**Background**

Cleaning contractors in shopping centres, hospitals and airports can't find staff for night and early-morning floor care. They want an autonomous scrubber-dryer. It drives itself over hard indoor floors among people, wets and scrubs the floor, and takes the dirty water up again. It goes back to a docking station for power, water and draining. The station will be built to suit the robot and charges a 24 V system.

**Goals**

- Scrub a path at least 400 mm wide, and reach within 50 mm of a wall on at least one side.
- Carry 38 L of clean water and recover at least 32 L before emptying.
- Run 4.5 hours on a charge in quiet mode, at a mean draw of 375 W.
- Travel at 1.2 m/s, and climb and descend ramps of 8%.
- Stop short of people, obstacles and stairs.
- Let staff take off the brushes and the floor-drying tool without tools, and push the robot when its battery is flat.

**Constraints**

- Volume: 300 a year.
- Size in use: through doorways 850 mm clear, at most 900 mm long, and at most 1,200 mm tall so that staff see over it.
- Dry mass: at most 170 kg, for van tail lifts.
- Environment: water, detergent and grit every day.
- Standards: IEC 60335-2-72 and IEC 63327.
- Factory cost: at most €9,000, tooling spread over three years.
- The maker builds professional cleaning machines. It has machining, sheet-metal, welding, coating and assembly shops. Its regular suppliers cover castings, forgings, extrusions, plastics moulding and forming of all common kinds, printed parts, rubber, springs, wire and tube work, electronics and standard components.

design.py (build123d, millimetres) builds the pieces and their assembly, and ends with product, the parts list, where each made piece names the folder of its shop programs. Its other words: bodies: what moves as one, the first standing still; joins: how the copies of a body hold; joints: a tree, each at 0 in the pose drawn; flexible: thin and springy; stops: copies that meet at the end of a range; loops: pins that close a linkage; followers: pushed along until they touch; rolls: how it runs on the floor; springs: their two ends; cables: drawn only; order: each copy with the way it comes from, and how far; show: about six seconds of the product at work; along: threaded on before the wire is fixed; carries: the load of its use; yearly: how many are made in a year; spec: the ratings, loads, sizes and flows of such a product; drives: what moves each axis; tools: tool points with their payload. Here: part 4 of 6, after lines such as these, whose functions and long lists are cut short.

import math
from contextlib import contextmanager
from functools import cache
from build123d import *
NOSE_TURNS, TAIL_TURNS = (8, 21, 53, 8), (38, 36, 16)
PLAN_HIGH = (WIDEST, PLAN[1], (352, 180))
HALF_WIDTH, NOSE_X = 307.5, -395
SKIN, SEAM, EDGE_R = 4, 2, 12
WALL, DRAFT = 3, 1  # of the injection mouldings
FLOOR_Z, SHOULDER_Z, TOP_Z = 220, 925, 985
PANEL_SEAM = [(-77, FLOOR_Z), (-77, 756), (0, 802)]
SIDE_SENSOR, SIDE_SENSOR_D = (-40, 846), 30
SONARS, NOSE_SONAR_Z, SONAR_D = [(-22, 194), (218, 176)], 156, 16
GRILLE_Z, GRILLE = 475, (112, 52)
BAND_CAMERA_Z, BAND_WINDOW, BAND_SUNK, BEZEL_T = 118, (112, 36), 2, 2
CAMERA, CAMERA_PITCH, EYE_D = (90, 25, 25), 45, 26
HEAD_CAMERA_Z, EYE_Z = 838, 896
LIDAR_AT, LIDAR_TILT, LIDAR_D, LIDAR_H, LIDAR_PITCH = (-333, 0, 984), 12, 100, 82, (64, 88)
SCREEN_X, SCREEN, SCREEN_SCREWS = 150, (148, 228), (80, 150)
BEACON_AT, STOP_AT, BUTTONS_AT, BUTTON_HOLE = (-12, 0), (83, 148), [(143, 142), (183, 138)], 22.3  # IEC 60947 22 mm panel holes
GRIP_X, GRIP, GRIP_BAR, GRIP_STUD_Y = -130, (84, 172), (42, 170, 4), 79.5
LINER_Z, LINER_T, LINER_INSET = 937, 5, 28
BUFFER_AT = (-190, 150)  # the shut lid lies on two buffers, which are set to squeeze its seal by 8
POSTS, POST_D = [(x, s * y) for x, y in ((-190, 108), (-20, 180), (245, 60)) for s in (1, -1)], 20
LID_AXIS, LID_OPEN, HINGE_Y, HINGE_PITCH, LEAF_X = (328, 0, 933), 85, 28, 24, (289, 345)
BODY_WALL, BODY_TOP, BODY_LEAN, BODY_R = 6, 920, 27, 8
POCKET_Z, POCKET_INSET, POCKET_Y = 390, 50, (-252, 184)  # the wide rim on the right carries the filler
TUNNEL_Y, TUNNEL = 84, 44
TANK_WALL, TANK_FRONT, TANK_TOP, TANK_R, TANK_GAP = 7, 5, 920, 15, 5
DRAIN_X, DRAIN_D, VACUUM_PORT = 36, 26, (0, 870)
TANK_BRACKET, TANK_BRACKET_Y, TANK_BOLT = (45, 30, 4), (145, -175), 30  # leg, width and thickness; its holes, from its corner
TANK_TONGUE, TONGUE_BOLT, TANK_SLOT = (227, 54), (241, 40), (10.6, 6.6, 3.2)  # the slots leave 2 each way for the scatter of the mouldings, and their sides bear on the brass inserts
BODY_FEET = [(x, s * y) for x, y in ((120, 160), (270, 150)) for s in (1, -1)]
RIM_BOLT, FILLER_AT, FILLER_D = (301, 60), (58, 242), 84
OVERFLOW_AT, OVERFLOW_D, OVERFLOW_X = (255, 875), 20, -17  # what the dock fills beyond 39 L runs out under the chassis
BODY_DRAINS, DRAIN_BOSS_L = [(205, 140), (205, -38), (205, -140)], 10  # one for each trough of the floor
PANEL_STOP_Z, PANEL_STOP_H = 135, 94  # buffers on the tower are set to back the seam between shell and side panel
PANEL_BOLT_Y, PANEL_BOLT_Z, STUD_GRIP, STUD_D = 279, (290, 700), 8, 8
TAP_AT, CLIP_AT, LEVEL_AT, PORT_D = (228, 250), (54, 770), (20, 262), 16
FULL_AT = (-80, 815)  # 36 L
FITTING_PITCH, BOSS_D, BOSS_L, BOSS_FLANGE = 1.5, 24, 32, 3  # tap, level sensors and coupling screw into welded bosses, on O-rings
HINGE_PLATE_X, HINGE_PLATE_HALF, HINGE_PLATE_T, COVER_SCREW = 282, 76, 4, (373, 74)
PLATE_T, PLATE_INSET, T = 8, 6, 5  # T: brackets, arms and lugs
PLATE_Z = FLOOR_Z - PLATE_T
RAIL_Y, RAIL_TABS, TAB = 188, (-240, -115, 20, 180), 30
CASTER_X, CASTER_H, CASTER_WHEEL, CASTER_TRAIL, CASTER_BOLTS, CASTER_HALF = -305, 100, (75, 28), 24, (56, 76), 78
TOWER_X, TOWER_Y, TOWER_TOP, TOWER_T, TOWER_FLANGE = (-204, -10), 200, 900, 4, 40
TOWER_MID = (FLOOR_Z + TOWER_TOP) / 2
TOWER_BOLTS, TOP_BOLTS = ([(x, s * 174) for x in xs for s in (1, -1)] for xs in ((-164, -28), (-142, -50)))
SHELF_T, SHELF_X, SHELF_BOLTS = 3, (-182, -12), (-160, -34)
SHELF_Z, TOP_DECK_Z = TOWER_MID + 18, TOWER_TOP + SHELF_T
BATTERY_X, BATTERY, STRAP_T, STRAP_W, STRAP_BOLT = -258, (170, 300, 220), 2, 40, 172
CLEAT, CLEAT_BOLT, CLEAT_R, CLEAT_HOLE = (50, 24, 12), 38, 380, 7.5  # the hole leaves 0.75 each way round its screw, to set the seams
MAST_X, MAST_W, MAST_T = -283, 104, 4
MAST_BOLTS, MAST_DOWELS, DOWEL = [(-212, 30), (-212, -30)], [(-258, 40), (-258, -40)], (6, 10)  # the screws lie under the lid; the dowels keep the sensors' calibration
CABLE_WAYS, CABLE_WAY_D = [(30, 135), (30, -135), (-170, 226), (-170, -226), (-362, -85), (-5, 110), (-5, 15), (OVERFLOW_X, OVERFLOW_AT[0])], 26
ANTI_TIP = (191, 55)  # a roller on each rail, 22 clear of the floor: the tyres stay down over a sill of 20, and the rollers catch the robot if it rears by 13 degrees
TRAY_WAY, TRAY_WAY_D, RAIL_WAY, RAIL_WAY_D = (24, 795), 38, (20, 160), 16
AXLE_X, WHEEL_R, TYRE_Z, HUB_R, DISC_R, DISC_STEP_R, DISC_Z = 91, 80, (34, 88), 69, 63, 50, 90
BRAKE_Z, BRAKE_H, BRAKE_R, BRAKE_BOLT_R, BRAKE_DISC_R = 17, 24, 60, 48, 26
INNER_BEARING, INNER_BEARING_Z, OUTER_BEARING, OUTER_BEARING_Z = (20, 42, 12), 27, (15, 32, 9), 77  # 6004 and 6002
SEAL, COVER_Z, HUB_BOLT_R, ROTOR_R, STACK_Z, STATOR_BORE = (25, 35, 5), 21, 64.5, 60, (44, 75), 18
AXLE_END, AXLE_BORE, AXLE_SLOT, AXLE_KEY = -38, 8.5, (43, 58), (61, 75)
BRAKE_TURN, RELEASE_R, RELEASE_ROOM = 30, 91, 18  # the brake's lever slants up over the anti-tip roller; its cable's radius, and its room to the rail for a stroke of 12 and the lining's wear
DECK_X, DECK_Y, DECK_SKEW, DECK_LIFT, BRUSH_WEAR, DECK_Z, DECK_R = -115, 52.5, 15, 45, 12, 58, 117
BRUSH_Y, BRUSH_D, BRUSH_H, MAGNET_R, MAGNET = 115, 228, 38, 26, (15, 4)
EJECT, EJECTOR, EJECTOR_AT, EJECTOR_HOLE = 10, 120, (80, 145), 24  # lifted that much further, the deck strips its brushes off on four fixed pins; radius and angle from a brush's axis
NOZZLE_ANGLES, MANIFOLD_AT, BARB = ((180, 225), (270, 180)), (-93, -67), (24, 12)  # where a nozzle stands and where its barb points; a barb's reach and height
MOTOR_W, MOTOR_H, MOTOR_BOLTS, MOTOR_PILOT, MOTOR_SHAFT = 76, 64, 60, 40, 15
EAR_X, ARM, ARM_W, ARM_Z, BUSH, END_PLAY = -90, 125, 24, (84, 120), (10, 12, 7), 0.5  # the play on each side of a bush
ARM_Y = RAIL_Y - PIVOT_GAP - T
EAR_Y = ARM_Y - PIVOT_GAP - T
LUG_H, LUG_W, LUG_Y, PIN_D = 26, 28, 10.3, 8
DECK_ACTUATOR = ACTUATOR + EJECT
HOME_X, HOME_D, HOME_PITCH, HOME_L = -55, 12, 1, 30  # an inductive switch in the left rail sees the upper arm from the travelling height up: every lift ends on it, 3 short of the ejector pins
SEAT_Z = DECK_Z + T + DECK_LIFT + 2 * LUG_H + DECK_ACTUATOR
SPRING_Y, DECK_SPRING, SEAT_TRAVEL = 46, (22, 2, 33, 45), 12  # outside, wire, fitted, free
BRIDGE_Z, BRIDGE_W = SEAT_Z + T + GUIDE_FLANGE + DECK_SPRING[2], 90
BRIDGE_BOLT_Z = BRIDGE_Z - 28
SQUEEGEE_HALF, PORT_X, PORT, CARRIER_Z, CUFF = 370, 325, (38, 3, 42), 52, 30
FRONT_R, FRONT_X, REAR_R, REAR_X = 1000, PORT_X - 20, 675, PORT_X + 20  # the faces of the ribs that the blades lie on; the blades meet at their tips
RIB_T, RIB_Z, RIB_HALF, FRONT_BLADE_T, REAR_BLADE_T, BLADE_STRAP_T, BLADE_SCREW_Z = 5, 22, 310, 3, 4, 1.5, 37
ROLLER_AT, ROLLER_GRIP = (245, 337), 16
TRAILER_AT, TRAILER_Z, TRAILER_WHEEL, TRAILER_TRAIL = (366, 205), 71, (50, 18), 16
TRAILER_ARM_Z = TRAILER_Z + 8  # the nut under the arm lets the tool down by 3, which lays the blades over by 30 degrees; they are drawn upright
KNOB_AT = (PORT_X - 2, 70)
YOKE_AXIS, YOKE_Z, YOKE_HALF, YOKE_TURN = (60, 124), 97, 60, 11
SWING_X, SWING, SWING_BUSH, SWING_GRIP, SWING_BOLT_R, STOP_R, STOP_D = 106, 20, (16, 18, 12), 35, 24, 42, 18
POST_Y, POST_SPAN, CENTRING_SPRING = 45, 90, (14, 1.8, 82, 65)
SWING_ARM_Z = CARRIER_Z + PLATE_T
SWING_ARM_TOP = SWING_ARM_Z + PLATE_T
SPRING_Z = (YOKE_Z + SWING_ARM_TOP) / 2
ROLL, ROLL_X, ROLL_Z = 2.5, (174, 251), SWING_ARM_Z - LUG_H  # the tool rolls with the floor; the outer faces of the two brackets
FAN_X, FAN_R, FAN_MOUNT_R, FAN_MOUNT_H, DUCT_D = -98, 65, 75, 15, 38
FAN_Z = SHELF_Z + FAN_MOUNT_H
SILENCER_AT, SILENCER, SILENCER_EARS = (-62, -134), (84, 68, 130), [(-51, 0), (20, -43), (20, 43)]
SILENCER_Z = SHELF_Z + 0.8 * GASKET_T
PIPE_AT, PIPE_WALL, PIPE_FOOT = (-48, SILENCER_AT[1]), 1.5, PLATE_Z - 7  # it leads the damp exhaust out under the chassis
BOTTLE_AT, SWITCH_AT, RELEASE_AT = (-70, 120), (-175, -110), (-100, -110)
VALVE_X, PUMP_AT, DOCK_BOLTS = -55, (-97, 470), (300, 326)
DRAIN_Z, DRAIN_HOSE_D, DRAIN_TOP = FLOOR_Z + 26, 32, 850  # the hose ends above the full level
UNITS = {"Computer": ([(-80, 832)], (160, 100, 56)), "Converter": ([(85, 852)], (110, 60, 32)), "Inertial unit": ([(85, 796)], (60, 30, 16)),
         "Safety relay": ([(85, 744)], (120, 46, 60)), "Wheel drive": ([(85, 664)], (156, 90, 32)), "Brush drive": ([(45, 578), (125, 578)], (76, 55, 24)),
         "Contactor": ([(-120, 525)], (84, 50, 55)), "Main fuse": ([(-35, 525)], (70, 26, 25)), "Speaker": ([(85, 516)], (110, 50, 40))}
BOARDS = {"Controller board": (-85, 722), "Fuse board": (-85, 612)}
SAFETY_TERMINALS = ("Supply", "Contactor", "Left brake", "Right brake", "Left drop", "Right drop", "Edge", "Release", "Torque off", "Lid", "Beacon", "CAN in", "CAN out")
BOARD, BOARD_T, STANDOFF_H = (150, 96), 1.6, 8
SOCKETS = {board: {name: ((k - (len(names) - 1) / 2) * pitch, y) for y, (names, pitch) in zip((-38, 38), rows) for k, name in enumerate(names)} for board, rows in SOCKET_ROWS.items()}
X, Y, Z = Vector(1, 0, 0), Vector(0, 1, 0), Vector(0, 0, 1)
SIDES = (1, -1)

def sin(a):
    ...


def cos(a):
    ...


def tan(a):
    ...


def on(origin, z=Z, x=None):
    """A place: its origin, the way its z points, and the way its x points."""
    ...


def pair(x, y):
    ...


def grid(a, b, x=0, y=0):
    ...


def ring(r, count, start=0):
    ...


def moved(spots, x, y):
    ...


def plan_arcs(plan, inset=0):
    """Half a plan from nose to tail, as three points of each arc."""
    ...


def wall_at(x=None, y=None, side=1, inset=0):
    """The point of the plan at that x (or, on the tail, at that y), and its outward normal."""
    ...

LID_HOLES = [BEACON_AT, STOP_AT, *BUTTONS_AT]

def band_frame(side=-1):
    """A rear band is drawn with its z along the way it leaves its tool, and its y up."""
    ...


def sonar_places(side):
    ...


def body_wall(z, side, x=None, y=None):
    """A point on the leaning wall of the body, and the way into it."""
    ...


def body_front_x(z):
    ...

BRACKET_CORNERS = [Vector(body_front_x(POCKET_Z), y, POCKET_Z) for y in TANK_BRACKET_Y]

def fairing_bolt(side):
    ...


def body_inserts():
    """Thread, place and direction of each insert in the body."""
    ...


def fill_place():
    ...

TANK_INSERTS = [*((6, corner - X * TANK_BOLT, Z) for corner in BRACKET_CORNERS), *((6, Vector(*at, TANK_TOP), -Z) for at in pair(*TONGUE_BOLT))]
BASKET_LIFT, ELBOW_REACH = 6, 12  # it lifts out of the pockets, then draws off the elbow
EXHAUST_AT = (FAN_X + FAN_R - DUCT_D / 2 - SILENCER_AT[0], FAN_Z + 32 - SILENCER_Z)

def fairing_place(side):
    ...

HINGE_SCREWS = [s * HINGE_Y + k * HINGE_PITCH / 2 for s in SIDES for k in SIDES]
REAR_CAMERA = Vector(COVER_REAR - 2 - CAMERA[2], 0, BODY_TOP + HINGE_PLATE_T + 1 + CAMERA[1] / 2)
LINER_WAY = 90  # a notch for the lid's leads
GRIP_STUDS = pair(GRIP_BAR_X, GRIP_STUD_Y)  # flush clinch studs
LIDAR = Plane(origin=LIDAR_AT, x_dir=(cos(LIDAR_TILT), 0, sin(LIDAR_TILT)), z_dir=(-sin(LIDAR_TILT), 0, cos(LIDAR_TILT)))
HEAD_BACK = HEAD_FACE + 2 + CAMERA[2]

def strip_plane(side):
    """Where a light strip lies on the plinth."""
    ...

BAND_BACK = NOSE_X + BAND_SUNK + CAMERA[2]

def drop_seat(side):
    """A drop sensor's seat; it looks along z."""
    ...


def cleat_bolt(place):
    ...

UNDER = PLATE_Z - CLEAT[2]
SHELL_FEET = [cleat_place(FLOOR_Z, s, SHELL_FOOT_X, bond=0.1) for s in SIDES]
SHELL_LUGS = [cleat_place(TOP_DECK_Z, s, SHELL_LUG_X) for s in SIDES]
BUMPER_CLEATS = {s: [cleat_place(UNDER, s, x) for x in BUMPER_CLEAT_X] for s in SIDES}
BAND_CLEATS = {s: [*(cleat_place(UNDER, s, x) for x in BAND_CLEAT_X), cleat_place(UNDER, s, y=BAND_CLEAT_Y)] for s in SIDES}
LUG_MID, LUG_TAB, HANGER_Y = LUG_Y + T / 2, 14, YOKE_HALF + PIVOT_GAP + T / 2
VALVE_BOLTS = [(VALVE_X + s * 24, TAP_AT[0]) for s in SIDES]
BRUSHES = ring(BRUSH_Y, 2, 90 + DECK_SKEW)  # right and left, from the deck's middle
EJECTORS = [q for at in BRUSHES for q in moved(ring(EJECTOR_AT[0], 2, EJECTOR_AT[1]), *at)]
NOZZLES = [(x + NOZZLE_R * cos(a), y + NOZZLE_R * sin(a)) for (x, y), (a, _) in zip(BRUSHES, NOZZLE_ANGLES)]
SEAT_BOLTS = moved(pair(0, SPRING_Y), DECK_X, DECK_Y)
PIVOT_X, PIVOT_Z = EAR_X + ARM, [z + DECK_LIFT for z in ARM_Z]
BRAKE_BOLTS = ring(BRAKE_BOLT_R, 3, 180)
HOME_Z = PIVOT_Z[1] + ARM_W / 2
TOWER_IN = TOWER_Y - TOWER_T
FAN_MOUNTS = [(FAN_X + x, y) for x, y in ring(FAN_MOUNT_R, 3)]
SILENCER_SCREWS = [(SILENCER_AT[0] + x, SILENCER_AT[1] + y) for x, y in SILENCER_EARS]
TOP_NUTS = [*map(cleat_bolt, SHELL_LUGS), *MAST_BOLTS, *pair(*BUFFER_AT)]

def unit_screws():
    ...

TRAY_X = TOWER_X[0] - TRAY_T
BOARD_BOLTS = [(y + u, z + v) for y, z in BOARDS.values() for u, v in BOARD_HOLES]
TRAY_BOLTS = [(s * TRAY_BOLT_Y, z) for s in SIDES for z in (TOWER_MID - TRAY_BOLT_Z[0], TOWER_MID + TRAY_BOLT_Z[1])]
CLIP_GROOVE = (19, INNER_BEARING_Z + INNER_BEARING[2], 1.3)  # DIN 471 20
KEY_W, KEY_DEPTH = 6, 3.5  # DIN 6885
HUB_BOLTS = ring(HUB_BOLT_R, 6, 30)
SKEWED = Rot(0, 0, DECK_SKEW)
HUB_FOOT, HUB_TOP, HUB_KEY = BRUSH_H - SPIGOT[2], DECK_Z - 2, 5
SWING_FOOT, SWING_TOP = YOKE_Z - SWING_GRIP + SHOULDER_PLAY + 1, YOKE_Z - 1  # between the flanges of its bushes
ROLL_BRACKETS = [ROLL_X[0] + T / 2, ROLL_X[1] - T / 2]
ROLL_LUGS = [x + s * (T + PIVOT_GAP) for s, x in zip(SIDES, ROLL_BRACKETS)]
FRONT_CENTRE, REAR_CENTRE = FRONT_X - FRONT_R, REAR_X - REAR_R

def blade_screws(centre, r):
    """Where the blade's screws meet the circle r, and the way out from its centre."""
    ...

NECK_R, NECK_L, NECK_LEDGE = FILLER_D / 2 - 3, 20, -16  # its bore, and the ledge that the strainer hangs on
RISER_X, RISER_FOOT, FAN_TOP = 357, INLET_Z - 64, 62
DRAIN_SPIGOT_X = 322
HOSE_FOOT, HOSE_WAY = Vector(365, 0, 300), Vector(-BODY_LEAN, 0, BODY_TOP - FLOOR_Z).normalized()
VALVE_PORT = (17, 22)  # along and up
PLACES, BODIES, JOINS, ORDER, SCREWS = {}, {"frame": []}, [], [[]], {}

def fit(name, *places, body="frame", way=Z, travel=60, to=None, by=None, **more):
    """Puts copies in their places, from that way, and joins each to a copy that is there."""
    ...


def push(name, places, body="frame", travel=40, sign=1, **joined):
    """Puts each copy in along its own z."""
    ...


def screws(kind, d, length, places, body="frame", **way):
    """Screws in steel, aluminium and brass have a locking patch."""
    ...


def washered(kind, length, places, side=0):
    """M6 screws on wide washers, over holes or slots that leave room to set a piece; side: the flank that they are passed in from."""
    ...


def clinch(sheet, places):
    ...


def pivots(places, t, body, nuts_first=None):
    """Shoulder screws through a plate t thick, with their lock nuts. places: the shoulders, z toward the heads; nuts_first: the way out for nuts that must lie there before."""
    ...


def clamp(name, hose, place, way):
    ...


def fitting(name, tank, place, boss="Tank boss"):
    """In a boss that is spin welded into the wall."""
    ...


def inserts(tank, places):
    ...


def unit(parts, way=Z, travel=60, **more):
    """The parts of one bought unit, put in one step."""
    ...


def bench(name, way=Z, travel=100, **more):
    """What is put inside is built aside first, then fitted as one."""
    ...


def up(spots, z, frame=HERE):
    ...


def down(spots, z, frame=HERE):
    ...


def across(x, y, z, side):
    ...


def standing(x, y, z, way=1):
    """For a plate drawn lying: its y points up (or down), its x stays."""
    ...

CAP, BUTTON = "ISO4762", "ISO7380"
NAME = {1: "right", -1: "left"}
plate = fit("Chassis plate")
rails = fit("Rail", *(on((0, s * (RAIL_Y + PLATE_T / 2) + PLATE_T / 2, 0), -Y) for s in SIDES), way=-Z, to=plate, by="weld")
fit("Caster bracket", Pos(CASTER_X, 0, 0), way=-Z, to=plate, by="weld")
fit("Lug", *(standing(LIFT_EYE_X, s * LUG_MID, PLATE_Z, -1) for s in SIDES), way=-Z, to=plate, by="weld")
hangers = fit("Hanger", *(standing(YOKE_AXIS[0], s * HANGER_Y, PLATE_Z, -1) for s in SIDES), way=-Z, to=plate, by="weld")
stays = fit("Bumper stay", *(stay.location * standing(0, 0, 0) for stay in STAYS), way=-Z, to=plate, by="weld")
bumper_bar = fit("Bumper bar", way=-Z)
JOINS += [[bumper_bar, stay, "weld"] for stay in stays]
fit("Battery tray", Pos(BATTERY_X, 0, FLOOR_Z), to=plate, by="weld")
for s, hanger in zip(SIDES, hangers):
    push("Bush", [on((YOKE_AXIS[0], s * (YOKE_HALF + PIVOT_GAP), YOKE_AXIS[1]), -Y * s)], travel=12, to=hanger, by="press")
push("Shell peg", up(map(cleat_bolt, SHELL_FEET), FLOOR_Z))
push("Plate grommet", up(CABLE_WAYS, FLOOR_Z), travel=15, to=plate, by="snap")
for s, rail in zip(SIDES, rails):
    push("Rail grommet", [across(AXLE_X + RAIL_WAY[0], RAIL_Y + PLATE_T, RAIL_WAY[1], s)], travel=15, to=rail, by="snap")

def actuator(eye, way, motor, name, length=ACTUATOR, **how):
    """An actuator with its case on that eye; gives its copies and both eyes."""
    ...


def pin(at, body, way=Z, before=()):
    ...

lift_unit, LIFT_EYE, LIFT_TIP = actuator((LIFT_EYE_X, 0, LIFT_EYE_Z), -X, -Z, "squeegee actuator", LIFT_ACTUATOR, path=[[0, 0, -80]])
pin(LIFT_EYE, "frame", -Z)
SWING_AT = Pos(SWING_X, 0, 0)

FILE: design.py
with bench("squeegee mount", -Z, 150):
    yoke = fit("Yoke", body="yoke")
    fit("Lift lever", *(standing(YOKE_AXIS[0], s * LUG_MID, YOKE_Z + T) for s in SIDES), body="yoke", to=yoke, by="weld")
    push("Spring post", down(pair(SWING_X, POST_Y), YOKE_Z), "yoke")
    with bench("swing arm", -Z, 70):
        arm = fit("Swing arm", body="swing arm")
        roll_brackets = fit("Roll bracket", *(on((x, 0, ROLL_Z), X) for x in ROLL_BRACKETS), body="swing arm", way=-Z, to=arm, by="weld")
        for s, x, bracket in zip(SIDES, ROLL_BRACKETS, roll_brackets):
            push("Bush", [on((x + s * T / 2, 0, ROLL_Z), X * s)], "swing arm", 12, to=bracket, by="press")
        with bench("swing hub"):
            hub = fit("Swing hub", SWING_AT, body="swing arm")
            push("Swing bush", [SWING_AT * Pos(0, 0, SWING_TOP), on((SWING_X, 0, SWING_FOOT), -Z)], "swing arm", to=hub, by="press")
        screws(CAP, 5, 16, down(ring(SWING_BOLT_R, 3, 60), SWING_ARM_Z, SWING_AT), "swing arm")
        push("Spring post", up(pair(SWING_X + POST_SPAN, POST_Y), SWING_ARM_TOP), "swing arm")
        buffer = push("Swing buffer", up([(SWING_X + STOP_R, 0)], SWING_ARM_TOP), "swing arm")[0]
        push("Swing nut", down([(SWING_X + STOP_R, 0)], SWING_ARM_Z), "swing arm")
        with bench("tool holder"):
            holder = fit("Tool holder", body="squeegee")
            fit("Lug", *(on((x, 0, SWING_ARM_Z), X, -Y) for x in ROLL_LUGS), body="squeegee", way=-Z, to=holder, by="weld")
        pivots([on((x - s * T / 2, 0, ROLL_Z), -X * s) for s, x in zip(SIDES, ROLL_LUGS)], T, "squeegee", [[0, 0, -70]])
    push("Swing bolt", down([(SWING_X, 0)], YOKE_Z - SWING_GRIP), "yoke", 70)
    push("Swing nut", up([(SWING_X, 0)], YOKE_Z + T), "yoke")
    centring = [fit("Centring spring", on((SWING_X + 4, s * POST_Y, SPRING_Z), X), body="yoke", way=Y * s) for s in SIDES]
pivots([across(YOKE_AXIS[0], YOKE_HALF, YOKE_AXIS[1], s) for s in SIDES], T, "yoke")
pin(LIFT_TIP, "yoke", -X, [[-120, 0, 0]])

# Deck arms
for s in SIDES:
    for level, z in zip(("lower", "upper"), PIVOT_Z):
        body = f"{NAME[s]} {level} arm"
        with bench(body + " set", -Y * s, 40):
            link = fit("Deck arm", across(EAR_X + ARM / 2, ARM_Y, z, s), body=body)
            push("Bush", [across(PIVOT_X, ARM_Y + T, z, s), on((EAR_X, s * ARM_Y, z), -Y * s)], body, 12, to=link, by="press")
        pivots([on((PIVOT_X, s * RAIL_Y, z), -Y * s)], PLATE_T, "frame")
push("Home switch", [across(HOME_X, RAIL_Y, HOME_Z, -1)])
push("Switch nut", [across(HOME_X, RAIL_Y + PLATE_T, HOME_Z, -1)])

# Hub motors; the cover goes on with flange sealant, and the axle is potted round its leads
for s in SIDES:
    W, wheel, out = on((AXLE_X, s * (RAIL_Y + PLATE_T), WHEEL_R), Y * s, -X * s), f"{NAME[s]} wheel", Y * s
    fit("Brake body", brake := on(W.position, out, (cos(BRAKE_TURN), 0, sin(BRAKE_TURN))), way=out)
    screws(CAP, 6, 16, up(BRAKE_BOLTS, 8, brake))
    with bench(wheel + " motor", out, 90):
        axle = fit("Axle", W)
        with bench(wheel + " cover", out, 100):
            cover = fit("Hub cover", W, body=wheel)
            fit("Shaft seal", W * Pos(0, 0, COVER_Z), body=wheel, way=-out, to=cover, by="press")
            rings = unit([("Inboard bearing outer", W * Pos(0, 0, INNER_BEARING_Z), wheel), ("Inboard bearing inner", W * Pos(0, 0, INNER_BEARING_Z), "frame")], out)
            JOINS += [[rings[0], cover, "press"], [rings[1], axle, "press"]]
            fit("Encoder ring", W, body=wheel, way=out, to=cover, by="glue")
            fit("Brake disc", W, body=wheel, way=-out)
            push("Flat screw", down(ring(BRAKE_DISC_R, 3, 90), BRAKE_Z, W), wheel, 14)
        fit("Circlip", W * Pos(0, 0, CLIP_GROOVE[1]), way=out, travel=55, to=axle, by="snap")
        fit("Stator key", W * on((0, STATOR_BORE / 2 - KEY_DEPTH, sum(AXLE_KEY) / 2), Y, Z), travel=15)
        with bench(wheel + " stator", out, 60):
            stator = fit("Stator", W)
            fit("Encoder head", W, way=-out, to=stator, by="glue")
        JOINS.append([stator, axle, "press"])
        with bench(wheel + " shell", out, 80):
            shell = fit("Hub shell", W, body=wheel)
            rings = unit([("Outboard bearing outer", W * Pos(0, 0, OUTER_BEARING_Z), wheel), ("Outboard bearing inner", W * Pos(0, 0, OUTER_BEARING_Z), "frame")], -out, 70)
            JOINS += [[rings[0], shell, "press"], [rings[1], axle, "press"]]
            fit("Rotor", W, body=wheel, way=-out, to=shell, by="glue")
            fit("Tyre", W, body=wheel, way=out, travel=70, to=shell, by="glue")
        screws(CAP, 4, 12, down(HUB_BOLTS, TYRE_Z[0] - 5, W), wheel)
    push("Axle washer", down([(0, 0)], -PLATE_T, W))
    push("Axle nut", down([(0, 0)], -PLATE_T - 3, W))
    roller = on((ANTI_TIP[0], s * RAIL_Y, ANTI_TIP[1]), -out)
    push("Anti-tip roller", [roller * Pos(0, 0, 0.1)], NAME[s] + " anti-tip roller")
    push("Roller screw", [roller * Pos(0, 0, ROLLER_GRIP)])

CASTER_AT = Pos(CASTER_X, 0, CASTER_H)
unit([("Caster plate", CASTER_AT, "frame"), ("Caster fork", CASTER_AT, "caster fork"), ("Caster wheel", on((CASTER_X + CASTER_TRAIL, 0, CASTER_WHEEL[0] / 2), Y), "caster wheel")], -Z)
screws(BUTTON, 8, 20, down(grid(*CASTER_BOLTS), -4, CASTER_AT))
push("Lock nut", up(grid(*CASTER_BOLTS), T, CASTER_AT), travel=18)

# Brush deck
DECK = Pos(DECK_X, DECK_Y, DECK_LIFT)
BRUSH_AT = {s: DECK * Pos(*at) * Rot(0, 0, 90 - 90 * s) for s, at in zip(SIDES, BRUSHES)}
push("Ejector pin", down(moved(EJECTORS, DECK_X, DECK_Y), PLATE_Z - EJECTOR))

with bench("brush deck", -Z, 250):
    deck = fit("Deck plate", DECK, body="deck")
    rim_ = fit("Deck rim", DECK * SKEWED, body="deck", way=-Z, to=deck, by="weld")
    fit("Lug", *(DECK * standing(0, s * LUG_MID, DECK_Z + T) for s in SIDES), body="deck", to=deck, by="weld")
    fit("Deck ear", *(standing(EAR_X, s * (EAR_Y + T / 2), DECK_LIFT + DECK_Z + T) for s in SIDES), body="deck", to=deck, by="weld")
    NOZZLE_AT = [place * Rot(0, 0, a) for place, (_, a) in zip(up(NOZZLES, DECK_Z + T, DECK), NOZZLE_ANGLES)]
    MANIFOLD = DECK * Pos(*MANIFOLD_AT, DECK_Z + T) * Rot(0, 0, 90 + DECK_SKEW)
    fit("Nozzle", *NOZZLE_AT, body="deck")
    fit("Manifold", MANIFOLD, body="deck")
    for s in SIDES:
        B, brush = BRUSH_AT[s], f"{NAME[s]} brush"
        unit([("Brush motor", B * Pos(0, 0, DECK_Z + T), "deck"), ("Brush shaft", B * Pos(0, 0, DECK_Z + T), brush)])
        screws(CAP, 6, 16, down(grid(MOTOR_BOLTS, MOTOR_BOLTS), DECK_Z, B), "deck")
        with bench(brush + " hub", -Z, 50):
            hub = fit("Brush hub", B, body=brush)
            push("Magnet", up(ring(MAGNET_R, 3), BRUSH_H, B), brush, sign=-1, to=hub, by="glue")
            push("Drive pin", down(ring(MAGNET_R, 3, 60), BRUSH_H, B), brush)
        push("Hub washer", down([(0, 0)], HUB_FOOT, B), brush)
        screws(BUTTON, 6, 16, down([(0, 0)], HUB_FOOT - 4, B), brush)
    deck_unit, DECK_EYE, DECK_TIP = actuator((DECK_X, DECK_Y, SEAT_Z - LUG_H), -Z, X, "deck actuator", DECK_ACTUATOR, travel=100)
    pin(DECK_TIP, "deck", Z, [[0, 0, 260]])
    skirt = fit("Skirt", DECK * SKEWED, body="deck", way=-Z)
    fit("Skirt band", DECK * SKEWED, body="deck", way=-Z, to=skirt, by="clamp")
    JOINS.append([skirt, rim_, "press"])
pivots([across(EAR_X, EAR_Y + T, z, s) for s in SIDES for z in PIVOT_Z], T, "deck", [[95, 0, 0], [0, 0, -200]])


# Tower, with the sprung seat of the deck actuator
def tower_side(s):
    with bench(NAME[s] + " tower side", Y * s, 60):
        side = fit("Tower side", on((0, 0, TOWER_MID), Z * s))
        clinch(side, down([at for at in TOP_BOLTS if at[1] * s > 0], TOWER_TOP - TOWER_T) + [on((TOWER_X[0] + TOWER_T, y, z), X) for y, z in TRAY_BOLTS if y * s > 0])
    screws(CAP, 5, 10, [across(DECK_X + k * 28, TOWER_Y, BRIDGE_BOLT_Z, s) for k in SIDES])


with bench("tower", Z, 200):
    bridge = fit("Bridge")
    deck_springs = fit("Deck spring", *up(SEAT_BOLTS, BRIDGE_Z - DECK_SPRING[2]), way=-Z)
    with bench("seat", -Z, 60):
        seat = fit("Spring seat", Pos(DECK_X, DECK_Y, SEAT_Z), body="spring seat")
        fit("Lug", *(standing(DECK_X, DECK_Y + s * LUG_MID, SEAT_Z, -1) for s in SIDES), body="spring seat", way=-Z, to=seat, by="weld")
        guides = push("Spring guide", up(SEAT_BOLTS, SEAT_Z), "spring seat", to=seat, by="press")
    seat_bolts = push("Seat bolt", down(SEAT_BOLTS, SEAT_Z), travel=60)
    push("Lock nut", up(SEAT_BOLTS, BRIDGE_Z + T), travel=18)
    tower_side(1)
    with bench("fan set", -Y, 80):
        shelf = fit("Fan shelf")
        fit("Exhaust pipe", Pos(*PIPE_AT, PIPE_FOOT), way=-Z, to=shelf, by="weld")
        clinch(shelf, down(FAN_MOUNTS, SHELF_Z - SHELF_T) + [on((x, s * (TOWER_IN - SHELF_T), TOWER_MID), -Y * s) for x in SHELF_BOLTS for s in SIDES])
        fit("Silencer gasket", Pos(*SILENCER_AT, SHELF_Z))
        push("Fan mount", up(FAN_MOUNTS, SHELF_Z))
        fit("Vacuum fan", Pos(FAN_X, 0, FAN_Z), travel=120)
        screws(BUTTON, 6, 10, up(FAN_MOUNTS, FAN_Z + 3))
        with bench("silencer", path=[[0, -28, 0], [0, 0, 160]]):
            silencer = fit("Silencer", Pos(*SILENCER_AT, SILENCER_Z))
            push("Spout grommet", [across(SILENCER_AT[0] + EXHAUST_AT[0], SILENCER_AT[1] + SILENCER[1] / 2 - EXHAUST_AT[1] * tan(DRAFT), SILENCER_Z + EXHAUST_AT[1], 1)], travel=15, to=silencer, by="snap")
        push("Tapping screw", down(SILENCER_SCREWS, SHELF_Z - SHELF_T), travel=20)
    tower_side(-1)
    screws(CAP, 6, 12, [across(x, TOWER_Y, TOWER_MID, s) for x in SHELF_BOLTS for s in SIDES])
    PUMP = across(PUMP_AT[0], TOWER_Y, PUMP_AT[1], 1)
    push("Detergent pump", [PUMP])
    screws(CAP, 4, 8, up([(s * 34, 0) for s in SIDES], 3, PUMP))
    push("Panel stop", [across(PANEL_SEAM[0][0], TOWER_Y, TOWER_MID + k * PANEL_STOP_Z, s) for s in SIDES for k in SIDES], travel=10)
screws(CAP, 8, 12, up(TOWER_BOLTS, FLOOR_Z + TOWER_T))
pin(DECK_EYE, "spring seat", X)
INJECTOR = Plane(origin=(VALVE_X - VALVE_PORT[0], TAP_AT[0], FLOOR_Z + VALVE_PORT[1]), z_dir=-X, x_dir=Z)
fit("Water valve", Pos(VALVE_X, TAP_AT[0], FLOOR_Z))
screws(CAP, 4, 10, up(VALVE_BOLTS, FLOOR_Z + 3))
push("Injector", [INJECTOR.location], travel=20)

# Battery and electrics
fit("Battery", Pos(BATTERY_X, 0, FLOOR_Z + STRAP_T), path=[[0, 0, 32], [-220, 0, 0]], to="Battery tray-1", by="rests")
with bench("strap", Z, 240):
    strap = fit("Battery strap", Pos(BATTERY_X, 0, FLOOR_Z))
    fit("Battery pad", Pos(BATTERY_X, 0, FLOOR_Z), way=-Z, to=strap, by="glue")
screws(CAP, 6, 10, up(pair(BATTERY_X, STRAP_BOLT), FLOOR_Z + STRAP_T))


def on_tray(y, z, height=0):
    return on((TRAY_X - height, y, z), -X, -Y)


with bench("electrics", -X, 120):
    tray = fit("Electronics tray")
    push("Tray grommet", [on_tray(*TRAY_WAY)], travel=15, to=tray, by="snap")
    for name, (spots, size) in UNITS.items():
        push(name, [on_tray(*at) for at in spots])
    screws(CAP, 4, 8, [on_tray(*at, 2) for at in unit_screws()])
    push("Standoff", [on_tray(*at) for at in BOARD_BOLTS])
    for name, at in BOARDS.items():
        push(name, [on_tray(*at, STANDOFF_H)])
    screws(CAP, 3, 6, [on_tray(*at, STANDOFF_H + BOARD_T) for at in BOARD_BOLTS])
screws(CAP, 6, 16, [on_tray(*at) for at in TRAY_BOLTS])

# Tanks and hoses
drain = fit("Drain valve", Pos(0, -TUNNEL_Y, 0))
fit("Charging block", Pos(0, TUNNEL_Y, 0))
screws(CAP, 6, 16, down([q for x in DOCK_BOLTS for q in pair(x, TUNNEL_Y)], PLATE_Z))
with bench("sump hose", path=[[-20, 0, 0], [0, 0, 80]]):
    sump = fit("Sump hose", Pos(0, -TUNNEL_Y, 0))
    clamp("Drain clamp", sump, on((DRAIN_SPIGOT_X + 10, -TUNNEL_Y, DRAIN_Z), X, -Y), X)
    clamp("Drain clamp", sump, on((DRAIN_X, -TUNNEL_Y, POCKET_Z - 18), Z, -Y), Z)
with bench("body", Z, 720):
    tank = fit("Body")
    inserts(tank, body_inserts())
    fitting("Tap", tank, on((body_front_x(0), *TAP_AT), -X, -Y))
    fitting("Level sender", tank, on((body_front_x(0), *LEVEL_AT), -X))
    at, way = fill_place()
    fitting("Fill coupling", tank, on(at, -way, Z.cross(way)))
    for place in down(BODY_DRAINS, FLOOR_Z):
        fitting("Drain plug", tank, place, "Drain boss")
    fit("Overflow elbow", Pos(0, OVERFLOW_AT[0], 0), way=-X, to=tank, by="weld")
    neck = fit("Filler neck", Pos(*FILLER_AT, BODY_TOP), to=tank, by="weld")
    fit("Filler strainer", Pos(*FILLER_AT, BODY_TOP + NECK_LEDGE), travel=90, to=neck, by="rests")
    fit("Filler bung", Pos(*FILLER_AT, BODY_TOP + BOSS_FLANGE), to=neck, by="snap")
    PANEL_STUDS = {s: [on((body_front_x(z), s * PANEL_BOLT_Y, z), -X, Y * s) for z in PANEL_BOLT_Z] for s in SIDES}
    studs = {s: push("Panel stud", [place * Pos(0, 0, STUD_GRIP) for place in PANEL_STUDS[s]]) for s in SIDES}
screws(CAP, 8, 20, down(BODY_FEET, PLATE_Z))
with bench("recovery tank", Z, 580):  # its ports are spin welded from outside
    recovery = fit("Recovery tank")
    spigot = fit("Drain spigot", Pos(DRAIN_X, -TUNNEL_Y, POCKET_Z), way=-Z, to=recovery, by="weld")
    vacuum_port = fit("Vacuum port", on((TANK_FRONT, *VACUUM_PORT), -X), way=-X, to=recovery, by="weld")
    fit("Float cage", Pos(TANK_FRONT, *VACUUM_PORT), path=[[40, 0, 0], [0, 0, 200]], to=vacuum_port, by="snap")
    elbow = fit("Inlet elbow", way=X, travel=100, to=recovery, by="weld")
    fitting("Level switch", recovery, on((TANK_FRONT, *FULL_AT), -X))
    inserts(recovery, TANK_INSERTS)
    fit("Tank bracket", *map(Pos, BRACKET_CORNERS), way=-Z)
    washered(CAP, 16, [on(corner - X * TANK_BOLT - Z * TANK_BRACKET[2], -Z) for corner in BRACKET_CORNERS])
    with bench("vacuum hose", -X, 60):
        duct = fit("Vacuum hose")
        clamp("Duct clamp", duct, on((TANK_FRONT - 15, *VACUUM_PORT), X, Y), X)
        clamp("Duct clamp", duct, on((FAN_X, 0, FAN_Z + FAN_TOP + 14), Z, Y), -Z)
    fit("Debris basket", path=[[0, 0, BASKET_LIFT], [-ELBOW_REACH - 3, 0, 0], [0, 0, 150]], to=recovery, by="rests")
JOINS += [[sump, drain, "press"], [sump, spigot, "press"], [duct, vacuum_port, "press"], [duct, "Vacuum fan-1", "press"], [recovery, tank, "rests"]]
for s, corner in zip(SIDES, BRACKET_CORNERS):
    washered(CAP, 16, [on(corner - Z * TANK_BOLT - X * TANK_BRACKET[2], -X)], s)
fit("Hose cuff", Pos(RISER_X, 0, RISER_FOOT), way=-Z, travel=40, to=elbow, by="press")
at, way = body_wall(CLIP_AT[1], -1, y=CLIP_AT[0])
CLIP = Plane(origin=at, z_dir=-way, x_dir=HOSE_WAY.cross(-way))
HOSE = on(HOSE_FOOT - Y * TUNNEL_Y, HOSE_WAY)
CLIP_REACH = CLIP.to_local_coords(HOSE.position)
clip = push("Hose clip", [CLIP.location])[0]
screws(BUTTON, 6, 10, [CLIP.location * Pos(0, 0, 2)])
with bench("drain hose", path=[list(HOSE_WAY * 26), list(CLIP.z_dir * 60)]):
    hose = fit("Drain hose", HOSE)
    clamp("Drain clamp", hose, on(HOSE.position + HOSE_WAY * 11, HOSE_WAY, Y), -HOSE_WAY)
JOINS += [[hose, drain, "press"], [hose, clip, "clamp"]]
push("Hose cap", [HOSE * Pos(0, 0, DRAIN_TOP - HOSE_FOOT.Z)], to=hose, by="press")

# Top deck
with bench("top deck", Z, 280):
    top = fit("Top deck")
    clinch(top, down(TOP_NUTS, TOWER_TOP))
    lid_buffers = push("Lid buffer", up(pair(*BUFFER_AT), TOP_DECK_Z))
    push("Main switch", up([SWITCH_AT], TOP_DECK_Z), travel=60)
    release = unit([(name, Pos(*RELEASE_AT, TOP_DECK_Z), body) for name, body in (("Brake release", "frame"), ("Release lever", "release lever"))])
    push("Panel nut", down([SWITCH_AT, RELEASE_AT], TOWER_TOP), travel=60)
screws(CAP, 6, 12, up(TOP_BOLTS, TOP_DECK_Z))
fit("Detergent bottle", Pos(*BOTTLE_AT, TOP_DECK_Z), travel=270, to=top, by="rests")


def camera(back, z, way, body="frame"):
    place = on((back, 0, z), X * way, Y)
    push("Depth camera", [place], body)
    screws(CAP, 3, 8, down([(s * CAMERA_PITCH / 2, 0) for s in SIDES], -3, place), body)


def bond(cleats, cover):
    JOINS.extend([cleat, cover, "glue"] for cleat in cleats)


# Covers. ABS is joined to ABS with solvent cement; sensors, grille and fan are bonded with polyurethane sealant
# The frame is the jig: cleats and forks go on it first, and each cover is bonded to them in place, on shims in its seams. After that they come off with it.
for s in SIDES:
    cleats = fit("Cleat", *BAND_CLEATS[s], way=-Z)
    washered(CAP, 20, down(map(cleat_bolt, BAND_CLEATS[s]), UNDER))
    with bench(NAME[s] + " band", band_frame(s).z_dir, 120):
        band = fit(NAME[s].title() + " band", band_frame(s).location)
        push("Sonar", [on(at + n * 0.3, n) for at, n in sonar_places(s)], to=band, by="glue")
    bond(cleats, band)
cleats = []
for s in SIDES:
    cleats += fit("Cleat", *BUMPER_CLEATS[s], way=Y * s, travel=120)
    washered(CAP, 20, down(map(cleat_bolt, BUMPER_CLEATS[s]), UNDER), s)
with bench("bumper", -X, 350):
    bumper = fit("Bumper")
    fit("Safety edge", way=-X, travel=260, to=bumper, by="glue")
    with bench("band camera", -X):
        fit("Band bezel", to=bumper, by="glue")
        camera(BAND_BACK, BAND_CAMERA_Z, -1)
    push("Sonar", [on((NOSE_X - 0.1, 0, NOSE_SONAR_Z), -X)], to=bumper, by="glue")
bond(cleats, bumper)
cleats = fit("Cleat", *SHELL_FEET, *SHELL_LUGS)
washered(CAP, 20, up(map(cleat_bolt, SHELL_LUGS), TOP_DECK_Z + CLEAT[2]))
with bench("front shell", path=[[0, 0, 35], [-450, 0, 0]]):  # off its pegs and forward, for the battery, fuses and boards
    shell = fit("Front shell")
    push("Side sensor", [across(SIDE_SENSOR[0], abs(wall_at(SIDE_SENSOR[0] + 20)[0].Y), SIDE_SENSOR[1], s) for s in SIDES], to=shell, by="glue")
    fit("Grille", way=-X, to=shell, by="glue")
    fit("Cooling fan", way=X, to=shell, by="glue")
    with bench("drop sensors", -X):
        fit("Low bezel", to=shell, by="glue")
        for s in SIDES:
            push("Drop sensor", [drop_seat(s).location], travel=70)
            push("Panel nut", down([(0, 0)], -WALL, drop_seat(s).location), travel=20)
bond(cleats, shell)
for s in SIDES:  # the side panels push out from inside, under the open lid, for the strainer, valve, pump and hose clamp
    forks = fit("Panel cleat", *PANEL_STUDS[s], way=Y * s)
    JOINS += [[fork, stud, "snap"] for fork, stud in zip(forks, studs[s])]
    bond(forks, fit(NAME[s].title() + " panel", way=Y * s))
with bench("head", path=[[0, 0, 6], [-85, 0, 0], [0, 0, 280]]):  # it comes off in one piece, by two screws, and frees the front shell
    pedestal = fit("Pedestal")
    camera(HEAD_BACK, HEAD_CAMERA_Z, -1)
    push("Colour camera", [on((HEAD_BACK, 0, EYE_Z), -X)], to=pedestal, by="glue")
    push("Light strip", [strip_plane(s).location for s in SIDES], to=pedestal, by="glue")
    with bench("mast", path=[[0, 0, -30], [130, 0, 0]]):
        mast = fit("Lidar mast")
        push("Dowel", up(MAST_DOWELS, TOWER_TOP - 1), travel=15, to=mast, by="press")
    unit([(name, LIDAR.location, "frame") for name in ("Lidar base", "Lidar window", "Lidar cap")], LIDAR.z_dir)
    screws(CAP, 4, 12, up(grid(*LIDAR_PITCH), 3, LIDAR.location))
screws(CAP, 6, 12, up(MAST_BOLTS, TOP_DECK_Z + MAST_T))

# Handle and lid
with bench("handle", Z, 80):
    handle = fit("Handle")
    hinge_plate = fit("Hinge plate", to=handle, by="weld")
    fit("Camera plate", to=hinge_plate, by="weld")
    camera(REAR_CAMERA.X, REAR_CAMERA.Z, 1)
    for s in SIDES:
        fit("Handle fairing", fairing_place(s).location, way=fairing_place(s).x_dir, travel=25, to=handle, by="glue")
screws(BUTTON, 8, 16, up(pair(*RIM_BOLT), BODY_TOP + HINGE_PLATE_T))
washered(BUTTON, 16, up(pair(*TONGUE_BOLT), BODY_TOP + HINGE_PLATE_T))
FAIRING_SEAT = [(at, Vector(way.X, way.Y).normalized()) for at, way in map(fairing_bolt, SIDES)]
push("Sleeve", [on(at, -way) for at, way in FAIRING_SEAT])
screws(BUTTON, 8, 25, [on(at - way * 11, -way) for at, way in FAIRING_SEAT])
with bench("lid", Z, 90):
    lid = fit("Lid", body="lid")
    cup = fit("Grip cup", body="lid", way=-Z, to=lid, by="glue")
    with bench("grip bar"):
        bar = fit("Grip bar", body="lid")
        push("Clinch stud", down(GRIP_STUDS, TOP_Z - SKIN + GRIP_BAR[2]), "lid", 15, sign=-1, to=bar, by="press")
    push("Grip nut", down(GRIP_STUDS, TOP_Z - SKIN - WALL), "lid", 10)
    fit("Screen", Pos(SCREEN_X, 0, TOP_Z), body="lid")
    for name, spots in (("Beacon", [BEACON_AT]), ("Stop button", [STOP_AT]), ("Push button", BUTTONS_AT)):
        push(name, up(spots, TOP_Z), "lid", 50)
    push("Panel nut", down(LID_HOLES, TOP_Z - SKIN), "lid", 50)
    with bench("liner", -Z, 70):
        liner = fit("Lid liner", body="lid")
        posts = fit("Lid post", *up(POSTS, LINER_Z + LINER_T), body="lid")
        push("Tapping screw", down(POSTS, LINER_Z), "lid", 20)
        fit("Lid seal", body="lid", way=-Z, to=liner, by="glue")
        hinges = [unit([("Hinge foot", Pos(LID_AXIS) * Pos(0, s * HINGE_Y, 0), "frame"), ("Hinge leaf", Pos(LID_AXIS) * Pos(0, s * HINGE_Y, 0), "lid")], -Z) for s in SIDES]
        screws(BUTTON, 5, 16, down([(LEAF_X[0], y) for y in HINGE_SCREWS], LINER_Z - 4), "lid")
        push("Hinge nut", up([(LEAF_X[0], y) for y in HINGE_SCREWS], LINER_Z + LINER_T), "lid")
    bond(posts, lid)  # the liner holds the posts, and the screen's screws locate it
    push("Sealing washer", down(grid(*SCREEN_SCREWS, SCREEN_X), LINER_Z), "lid", 10)  # these screws lie inside the tank's seal
    screws(BUTTON, 4, 12, down(grid(*SCREEN_SCREWS, SCREEN_X), LINER_Z - 1), "lid")
screws(BUTTON, 5, 16, up([(LEAF_X[1], y) for y in HINGE_SCREWS], BODY_TOP + HINGE_PLATE_T + 4))
for s in SIDES:
    fit("Hinge nut", *down([(LEAF_X[1], y) for y in HINGE_SCREWS if y * s > 0], BODY_TOP), path=[[0, 0, -12], [20, 30 * s, 0], [0, 0, -35], [80, 0, 0]])
fit("Hinge cover", travel=60)
push("Tapping screw", down(pair(*COVER_SCREW), BODY_TOP), travel=60)

# Cleaning tools
for s, magnet in zip(SIDES, ("Magnet-1", "Magnet-4")):
    disc = unit([(name, BRUSH_AT[s], f"{NAME[s]} brush") for name in ("Brush", "Brush keeper")], -Z, 45)
    JOINS.append([disc[1], magnet, "magnet"])
with bench("squeegee", X, 140):
    carrier = fit("Carrier plate", body="squeegee")
    for name in ("Front rib", "Rear rib"):
        fit(name, body="squeegee", way=-Z, to=carrier, by="weld")
    port = fit("Suction port", Pos(PORT_X, 0, SWING_ARM_Z), body="squeegee", to=carrier, by="weld")
    fit("Trailer arm", *up(pair(0, TRAILER_AT[1]), 0), body="squeegee", to=carrier, by="weld")
    for name in ("Front blade", "Front strap"):
        fit(name, body="squeegee", way=-X)
    screws(BUTTON, 5, 10, [on(at, -n) for at, n in blade_screws(FRONT_CENTRE, FRONT_R - FRONT_BLADE_T - BLADE_STRAP_T)], "squeegee")
    for name in ("Rear blade", "Rear strap"):
        fit(name, body="squeegee", way=X)
    push("Thumb screw", [on(at, n) for at, n in blade_screws(REAR_CENTRE, REAR_R + REAR_BLADE_T + BLADE_STRAP_T)], "squeegee", 15)
    for s in SIDES:
        stem, side = Pos(TRAILER_AT[0], s * TRAILER_AT[1], TRAILER_Z), NAME[s]
        with bench(side + " trailer", -Z, 30):
            unit([("Trailer stem", stem, "squeegee"), ("Trailer fork", stem, side + " trailer fork"), ("Trailer wheel", on((TRAILER_AT[0] + TRAILER_TRAIL, s * TRAILER_AT[1], TRAILER_WHEEL[0] / 2), Y), side + " trailer wheel")])
            push("Height nut", [stem * Pos(0, 0, TRAILER_ARM_Z - TRAILER_Z - 4)], "squeegee")
        push("Trailer knob", [stem * Pos(0, 0, TRAILER_ARM_Z - TRAILER_Z + T)], "squeegee")
        fit("Wall roller", Pos(ROLLER_AT[0], s * ROLLER_AT[1], SWING_ARM_Z + 0.1), body=side + " roller")
    push("Roller screw", up(pair(*ROLLER_AT), SWING_ARM_Z + ROLLER_GRIP), "squeegee")
push("Clamp knob", up(pair(*KNOB_AT), SWING_ARM_TOP), "squeegee", 20)
fit("Hose cuff", Pos(PORT_X, 0, SWING_ARM_Z + PORT[2] - CUFF), body="squeegee", travel=40, to=port, by="press")


# ---------------------------------------------------------------- Cables and hoses
# They end in keyed plugs or on barbs, and are tied into looms and to the frame ahead of each loop; plugs and ties are left out
CABLES = []
BEND = 4  # diameters
RED, BLACK, SIGNAL, YELLOW, HOSE_BLUE = "red rubber", "black rubber", "grey rubber", "yellow rubber", "blue rubber"
PAIR = (RED, BLACK)  # two single cores, side by side


def laid(d, body, corners):
    """Points and directions along straight runs with rounded corners."""
    points = [Vector(c) for c in corners]
    ways = [(b - a).normalized() for a, b in zip(points, points[1:])]
    through = [(points[0], ways[0])]
    for p, a, b in zip(points[1:], ways, ways[1:]):
        half = a.get_angle(b) / 2
        if half > 0.2:
            reach = BEND * d * tan(half)
            through += [(p - a * reach, a), (p + (b - a).normalized() * BEND * d * (1 / cos(half) - 1), (a + b).normalized()), (p + b * reach, b)]
    through.append((points[-1], ways[-1]))
    kept = [q for q, after in zip(through, through[1:]) if (after[0] - q[0]).length > 1] + through[-1:]
    return [[body, [round(v, 2) for v in p], [round(v, 4) for v in way]] for p, way in kept]


def cable(d, colour, *corners, start=None):
    """A cable tied to the frame; start is (body, corners) of an end that moves, from which it hangs free."""
    if colour is PAIR:
        for s, core in zip(SIDES, PAIR):
            cable(d / 2, core, *(Vector(c) + Vector(1, -1, 1) * s * d / 4.5 for c in corners))
    else:
        CABLES.append({"d": d, "finish": colour, "through": (laid(d, *start) if start else []) + laid(d, "frame", corners)})


def terminal(name, along=0, copy=0):
    spots, (w, h, depth) = UNITS[name]
    return Vector(TRAY_X - depth, spots[copy][0] + along, spots[copy][1] - h / 2 + 8)


def safety(name):
    return terminal("Safety relay", 7 * (SAFETY_TERMINALS.index(name) - (len(SAFETY_TERMINALS) - 1) / 2))


def socket(board, name):
    return (on_tray(*BOARDS[board], STANDOFF_H + BOARD_T) * Pos(*SOCKETS[board][name])).position


def control(name):
    return socket("Controller board", name)


def fused(name):
    return socket("Fuse board", name)


def into(end, lane):
    """The last corners of a cable that comes along the plane x = -lane, ahead of the tray."""
    return Vector(-lane, end.Y, end.Z), end


def link(d, colour, a, b, lane):
    cable(d, colour, *into(a, lane)[::-1], *into(b, lane))


def ahead_of_tank(x, y):
    """A cable that rises under the recovery tank steps forward."""
    return [(x, y, POCKET_Z - 95), (x - 42, 0.78 * y, POCKET_Z - 20)] if x > 0 else []


def duct(x, y, end, z, lane):
    """Up at (x, y) to the height z, across, and forward under the tray."""
    aside = ahead_of_tank(x, y)
    x, y = aside[-1][:2] if aside else (x, y)
    across_ = [(x, y, z), (x - 40, y, z), (x - 100, end.Y, z)] if abs(y - end.Y) > 1 else [(x, y, z)]
    return *aside, *across_, (-lane, end.Y, z), *into(end, lane)


def outside(y, z, end, lane):
    """Forward beside the tower, then in ahead of the tray."""
    return (TRAY_X - 30, y, z), (-lane, math.copysign(175, y), z), *into(end, lane)


def post(y):
    return Vector(BATTERY_X - 62, y, FLOOR_Z + STRAP_T + BATTERY[2] + 10)


def rim_way(inset, d):
    """Along the body's top on the left, from the tail to the front bay."""
    flank, corner, tail = plan_arcs(PLAN_HIGH, inset)[len(NOSE_TURNS):]
    z = BODY_TOP + d / 2 + 0.5
    return *((x, -y, z) for x, y in (corner[1], corner[0], flank[1], flank[0])), (-20, -flank[0][1], z), (-75, inset - 285, TOWER_TOP - 25)


def over_hinge(colour, x, z, inset, lid_run, *onward):
    """Down through the liner's notch, in a loop along the hinge's axis, where it twists, and on round the body's top."""
    x, z, y = LID_AXIS[0] - x, BODY_TOP + z, LINER_WAY + inset - 35
    cable(4, colour, (x, -52, z), (x, -74, z), *rim_way(inset, 4), *onward, start=("lid", [*lid_run, (236, y, LID_RUN + 6), (266, y, z + 3), (284, y, z + 2)]))


def on_wheel(s, x, up_, out):
    return Vector(AXLE_X + x, s * (RAIL_Y + PLATE_T + out), WHEEL_R + up_)


def tower_way(d, colour, y, dy, dz, end, lane):
    """From the main switch, through the tray."""
    z = TRAY_WAY[1] + dz
    cable(d, colour, (SWITCH_AT[0], y, TOP_DECK_Z - 50), (SWITCH_AT[0], y, z), (SWITCH_AT[0] + 8, TRAY_WAY[0] + dy, z), (-lane, TRAY_WAY[0] + dy, z), *into(end, lane))


LID_RUN, FRONT_WAY = LINER_Z + 13, CABLE_WAYS[4]

# Rails
#   Battery, 25.6 V 90 Ah: 80 A fuse, then the main switch; 10 mm2 leads. The dock charges it at 30 A through its own protected socket, which is dead until docked.
#   Logic bus, 25.6 V, 4 A mean and 8 A peak, always on behind the switch: converter (7.5 A fuse), safety relay with the brakes (5 A), and the controller board's logic and sensors (2 A).
#   Motor bus, 25.6 V, 11 A in the quiet mode, 31 A at full power and 85 A for a second, behind the contactor: wheel drive direct; fan and brush drives (15 A each) and the controller board's outputs (7.5 A) by the fuse board.
#   12 V 10 A from the converter: cooling fan and computer, and from that the lidar, screen and inertial unit; 5 V by USB for the cameras.
#   The quiet mode takes 375 W: logic 80, brakes 12, wheels 50, brushes 120, fan 105, valves 8. Full power is 880 W.
# Loads
#   Wheel motors (2 x 20 A peak) and their encoders: wheel drive. Brakes (0.8 A each to lift, then held at half voltage): the safety relay's outputs.
#   Brush motors with Hall sensors (2 x 8.3 A, 16 A peak): brush drives. Fan (10.5 A): its own driver, set or stopped by the controller board's PWM line.
#   Actuators (3 A peak, 12 V for their Hall sensors) and light strips: the controller board's bridges and switches. So are the water valve, pump and drain valve, each behind its own 0.5 A resettable fuse.
#   The water valve is pulsed by the head that the level sender reads, and the pump follows it, so that flow and mix stay as set.
#   Level sender (4 to 20 mA loop), float switch, sonars, side sensors, the deck's home switch and the battery's data: the controller board's inputs.
#   CAN runs from the computer to the safety relay, all drives and that board, which has a crystal; the computer and the board each end the bus with 120 ohms.
#   The deck's count is set anew each time its arm comes up to the home switch. If the switch is already covered at power-up, the deck first goes down until it is free.
# Stopping
#   Stop button, safety edge and drop sensors: two channels each to the safety relay; a drop sensor's cable has four cores, with its 24 V.
#   The relay takes the torque off all drives and closes the brakes by its own outputs, and lights the beacon.
#   The stop button also drops the contactor, whose mirror contact is read back; nothing starts again before the front lid button resets it. With edge or drop sensor tripped, the wheels may only creep backward.
#   A drop sensor trips where the floor lies over 80 lower than it should, or gives no echo; the crest of a slope of 8 % shows 64.
#   Held down, the rear lid button lifts the brakes with the torque off, for pushing. With a flat battery, the lever under the lid pulls both brakes' levers and stays up past centre.
#   Its two contacts open as it leaves its rest: the safety relay then keeps the torque off and the beacon flashing, until it lies down again and the reset is pressed.
#   The wheel drive is set to at most 1.2 m/s, from which the robot stops within the drop sensors' reach, even down a ramp with both tanks full, if its tyres grip.
#   Wet floors may give less grip: what is measured there with empty tanks must still set the scrubbing speed.
#   Lidar, cameras and sonars slow the robot to 0.15 m/s near what they see, from which it stops within the edge's depth; the edge and the drop sensors are the last guard.
cable(7, RED, post(-130), post(-130) + Z * 68, *into(terminal("Main fuse", -12), 280))
tower_way(7, RED, SWITCH_AT[1] + 5, -6, 6, terminal("Main fuse", 12), 276)
tower_way(7, RED, SWITCH_AT[1] - 5, 6, -6, fused("Battery"), 284)
link(7, RED, fused("Feed"), terminal("Contactor", -22), 300)
link(6, RED, terminal("Contactor", 12), fused("Motor bus"), 292)
link(7, RED, terminal("Contactor", 22), terminal("Wheel drive", -56), 316)
cable(7, BLACK, post(134), post(134) + Z * 175, terminal("Wheel drive", 49))
cable(6, BLACK, post(126), post(126) + Z * 70, *into(fused("Minus"), 284))
cable(4, SIGNAL, post(-60), post(-60) + Z * 40, *into(control("Battery"), 332))
cable(10, BLACK, (356, TUNNEL_Y, DRAIN_Z), (-15, TUNNEL_Y, DRAIN_Z), (-15, TUNNEL_Y, 476), (-180, 152, 476), (-262, 152, 476), (-310, 152, 560), (post(60).X, 60, 560), post(60))
link(6, BLACK, fused("Right brush"), terminal("Brush drive", 18, 1), 284)
link(6, BLACK, fused("Left brush"), terminal("Brush drive", -18), 284)
link(5, BLACK, fused("Controller"), control("Supply") + Y * 2.5, 276)
link(4, BLACK, fused("Logic"), control("Supply") - Y * 3, 284)
link(5, BLACK, fused("Converter"), terminal("Converter", 30), 364)
link(4, BLACK, fused("Relay"), safety("Supply"), 300)
link(5, BLACK, terminal("Converter", -30), terminal("Computer", 60), 292)
link(5, YELLOW, safety("Contactor"), terminal("Contactor"), 300)
link(4, YELLOW, safety("Torque off"), terminal("Wheel drive", -24), 308)
link(3, YELLOW, terminal("Wheel drive", 24), terminal("Brush drive", 12, 1), 300)
link(3, YELLOW, terminal("Brush drive", 0, 1), terminal("Brush drive", 0), 308)
link(4, SIGNAL, terminal("Computer", 48), terminal("Inertial unit", -10), 292)
link(4, SIGNAL, terminal("Inertial unit", 10), safety("CAN in"), 300)
link(4, SIGNAL, safety("CAN out"), terminal("Wheel drive", 60), 300)
link(4, SIGNAL, terminal("Wheel drive", 38), terminal("Brush drive", 6, 1), 276)
link(4, SIGNAL, terminal("Brush drive", -6, 1), terminal("Brush drive", 18), 276)
link(4, SIGNAL, terminal("Brush drive", -6), control("CAN"), 292)
cable(3, PAIR, (NOSE_X + 20, 40, GRILLE_Z + GRILLE[1] / 2 - 2), (NOSE_X + 20, 40, 560), *into(terminal("Converter", -15), 284))
link(3, PAIR, terminal("Computer", 36), terminal("Speaker"), 332)
cable(7, BLACK, (FAN_X, 0, FAN_Z - 85), (FAN_X, 0, 474), (-150, fused("Fan").Y, 474), (-276, fused("Fan").Y, 474), *into(fused("Fan"), 276))
cable(3, SIGNAL, (FAN_X, -20, FAN_Z - 85), (FAN_X, -20, 466), (-150, control("Fan").Y, 466), (-308, control("Fan").Y, 466), *into(control("Fan"), 308))
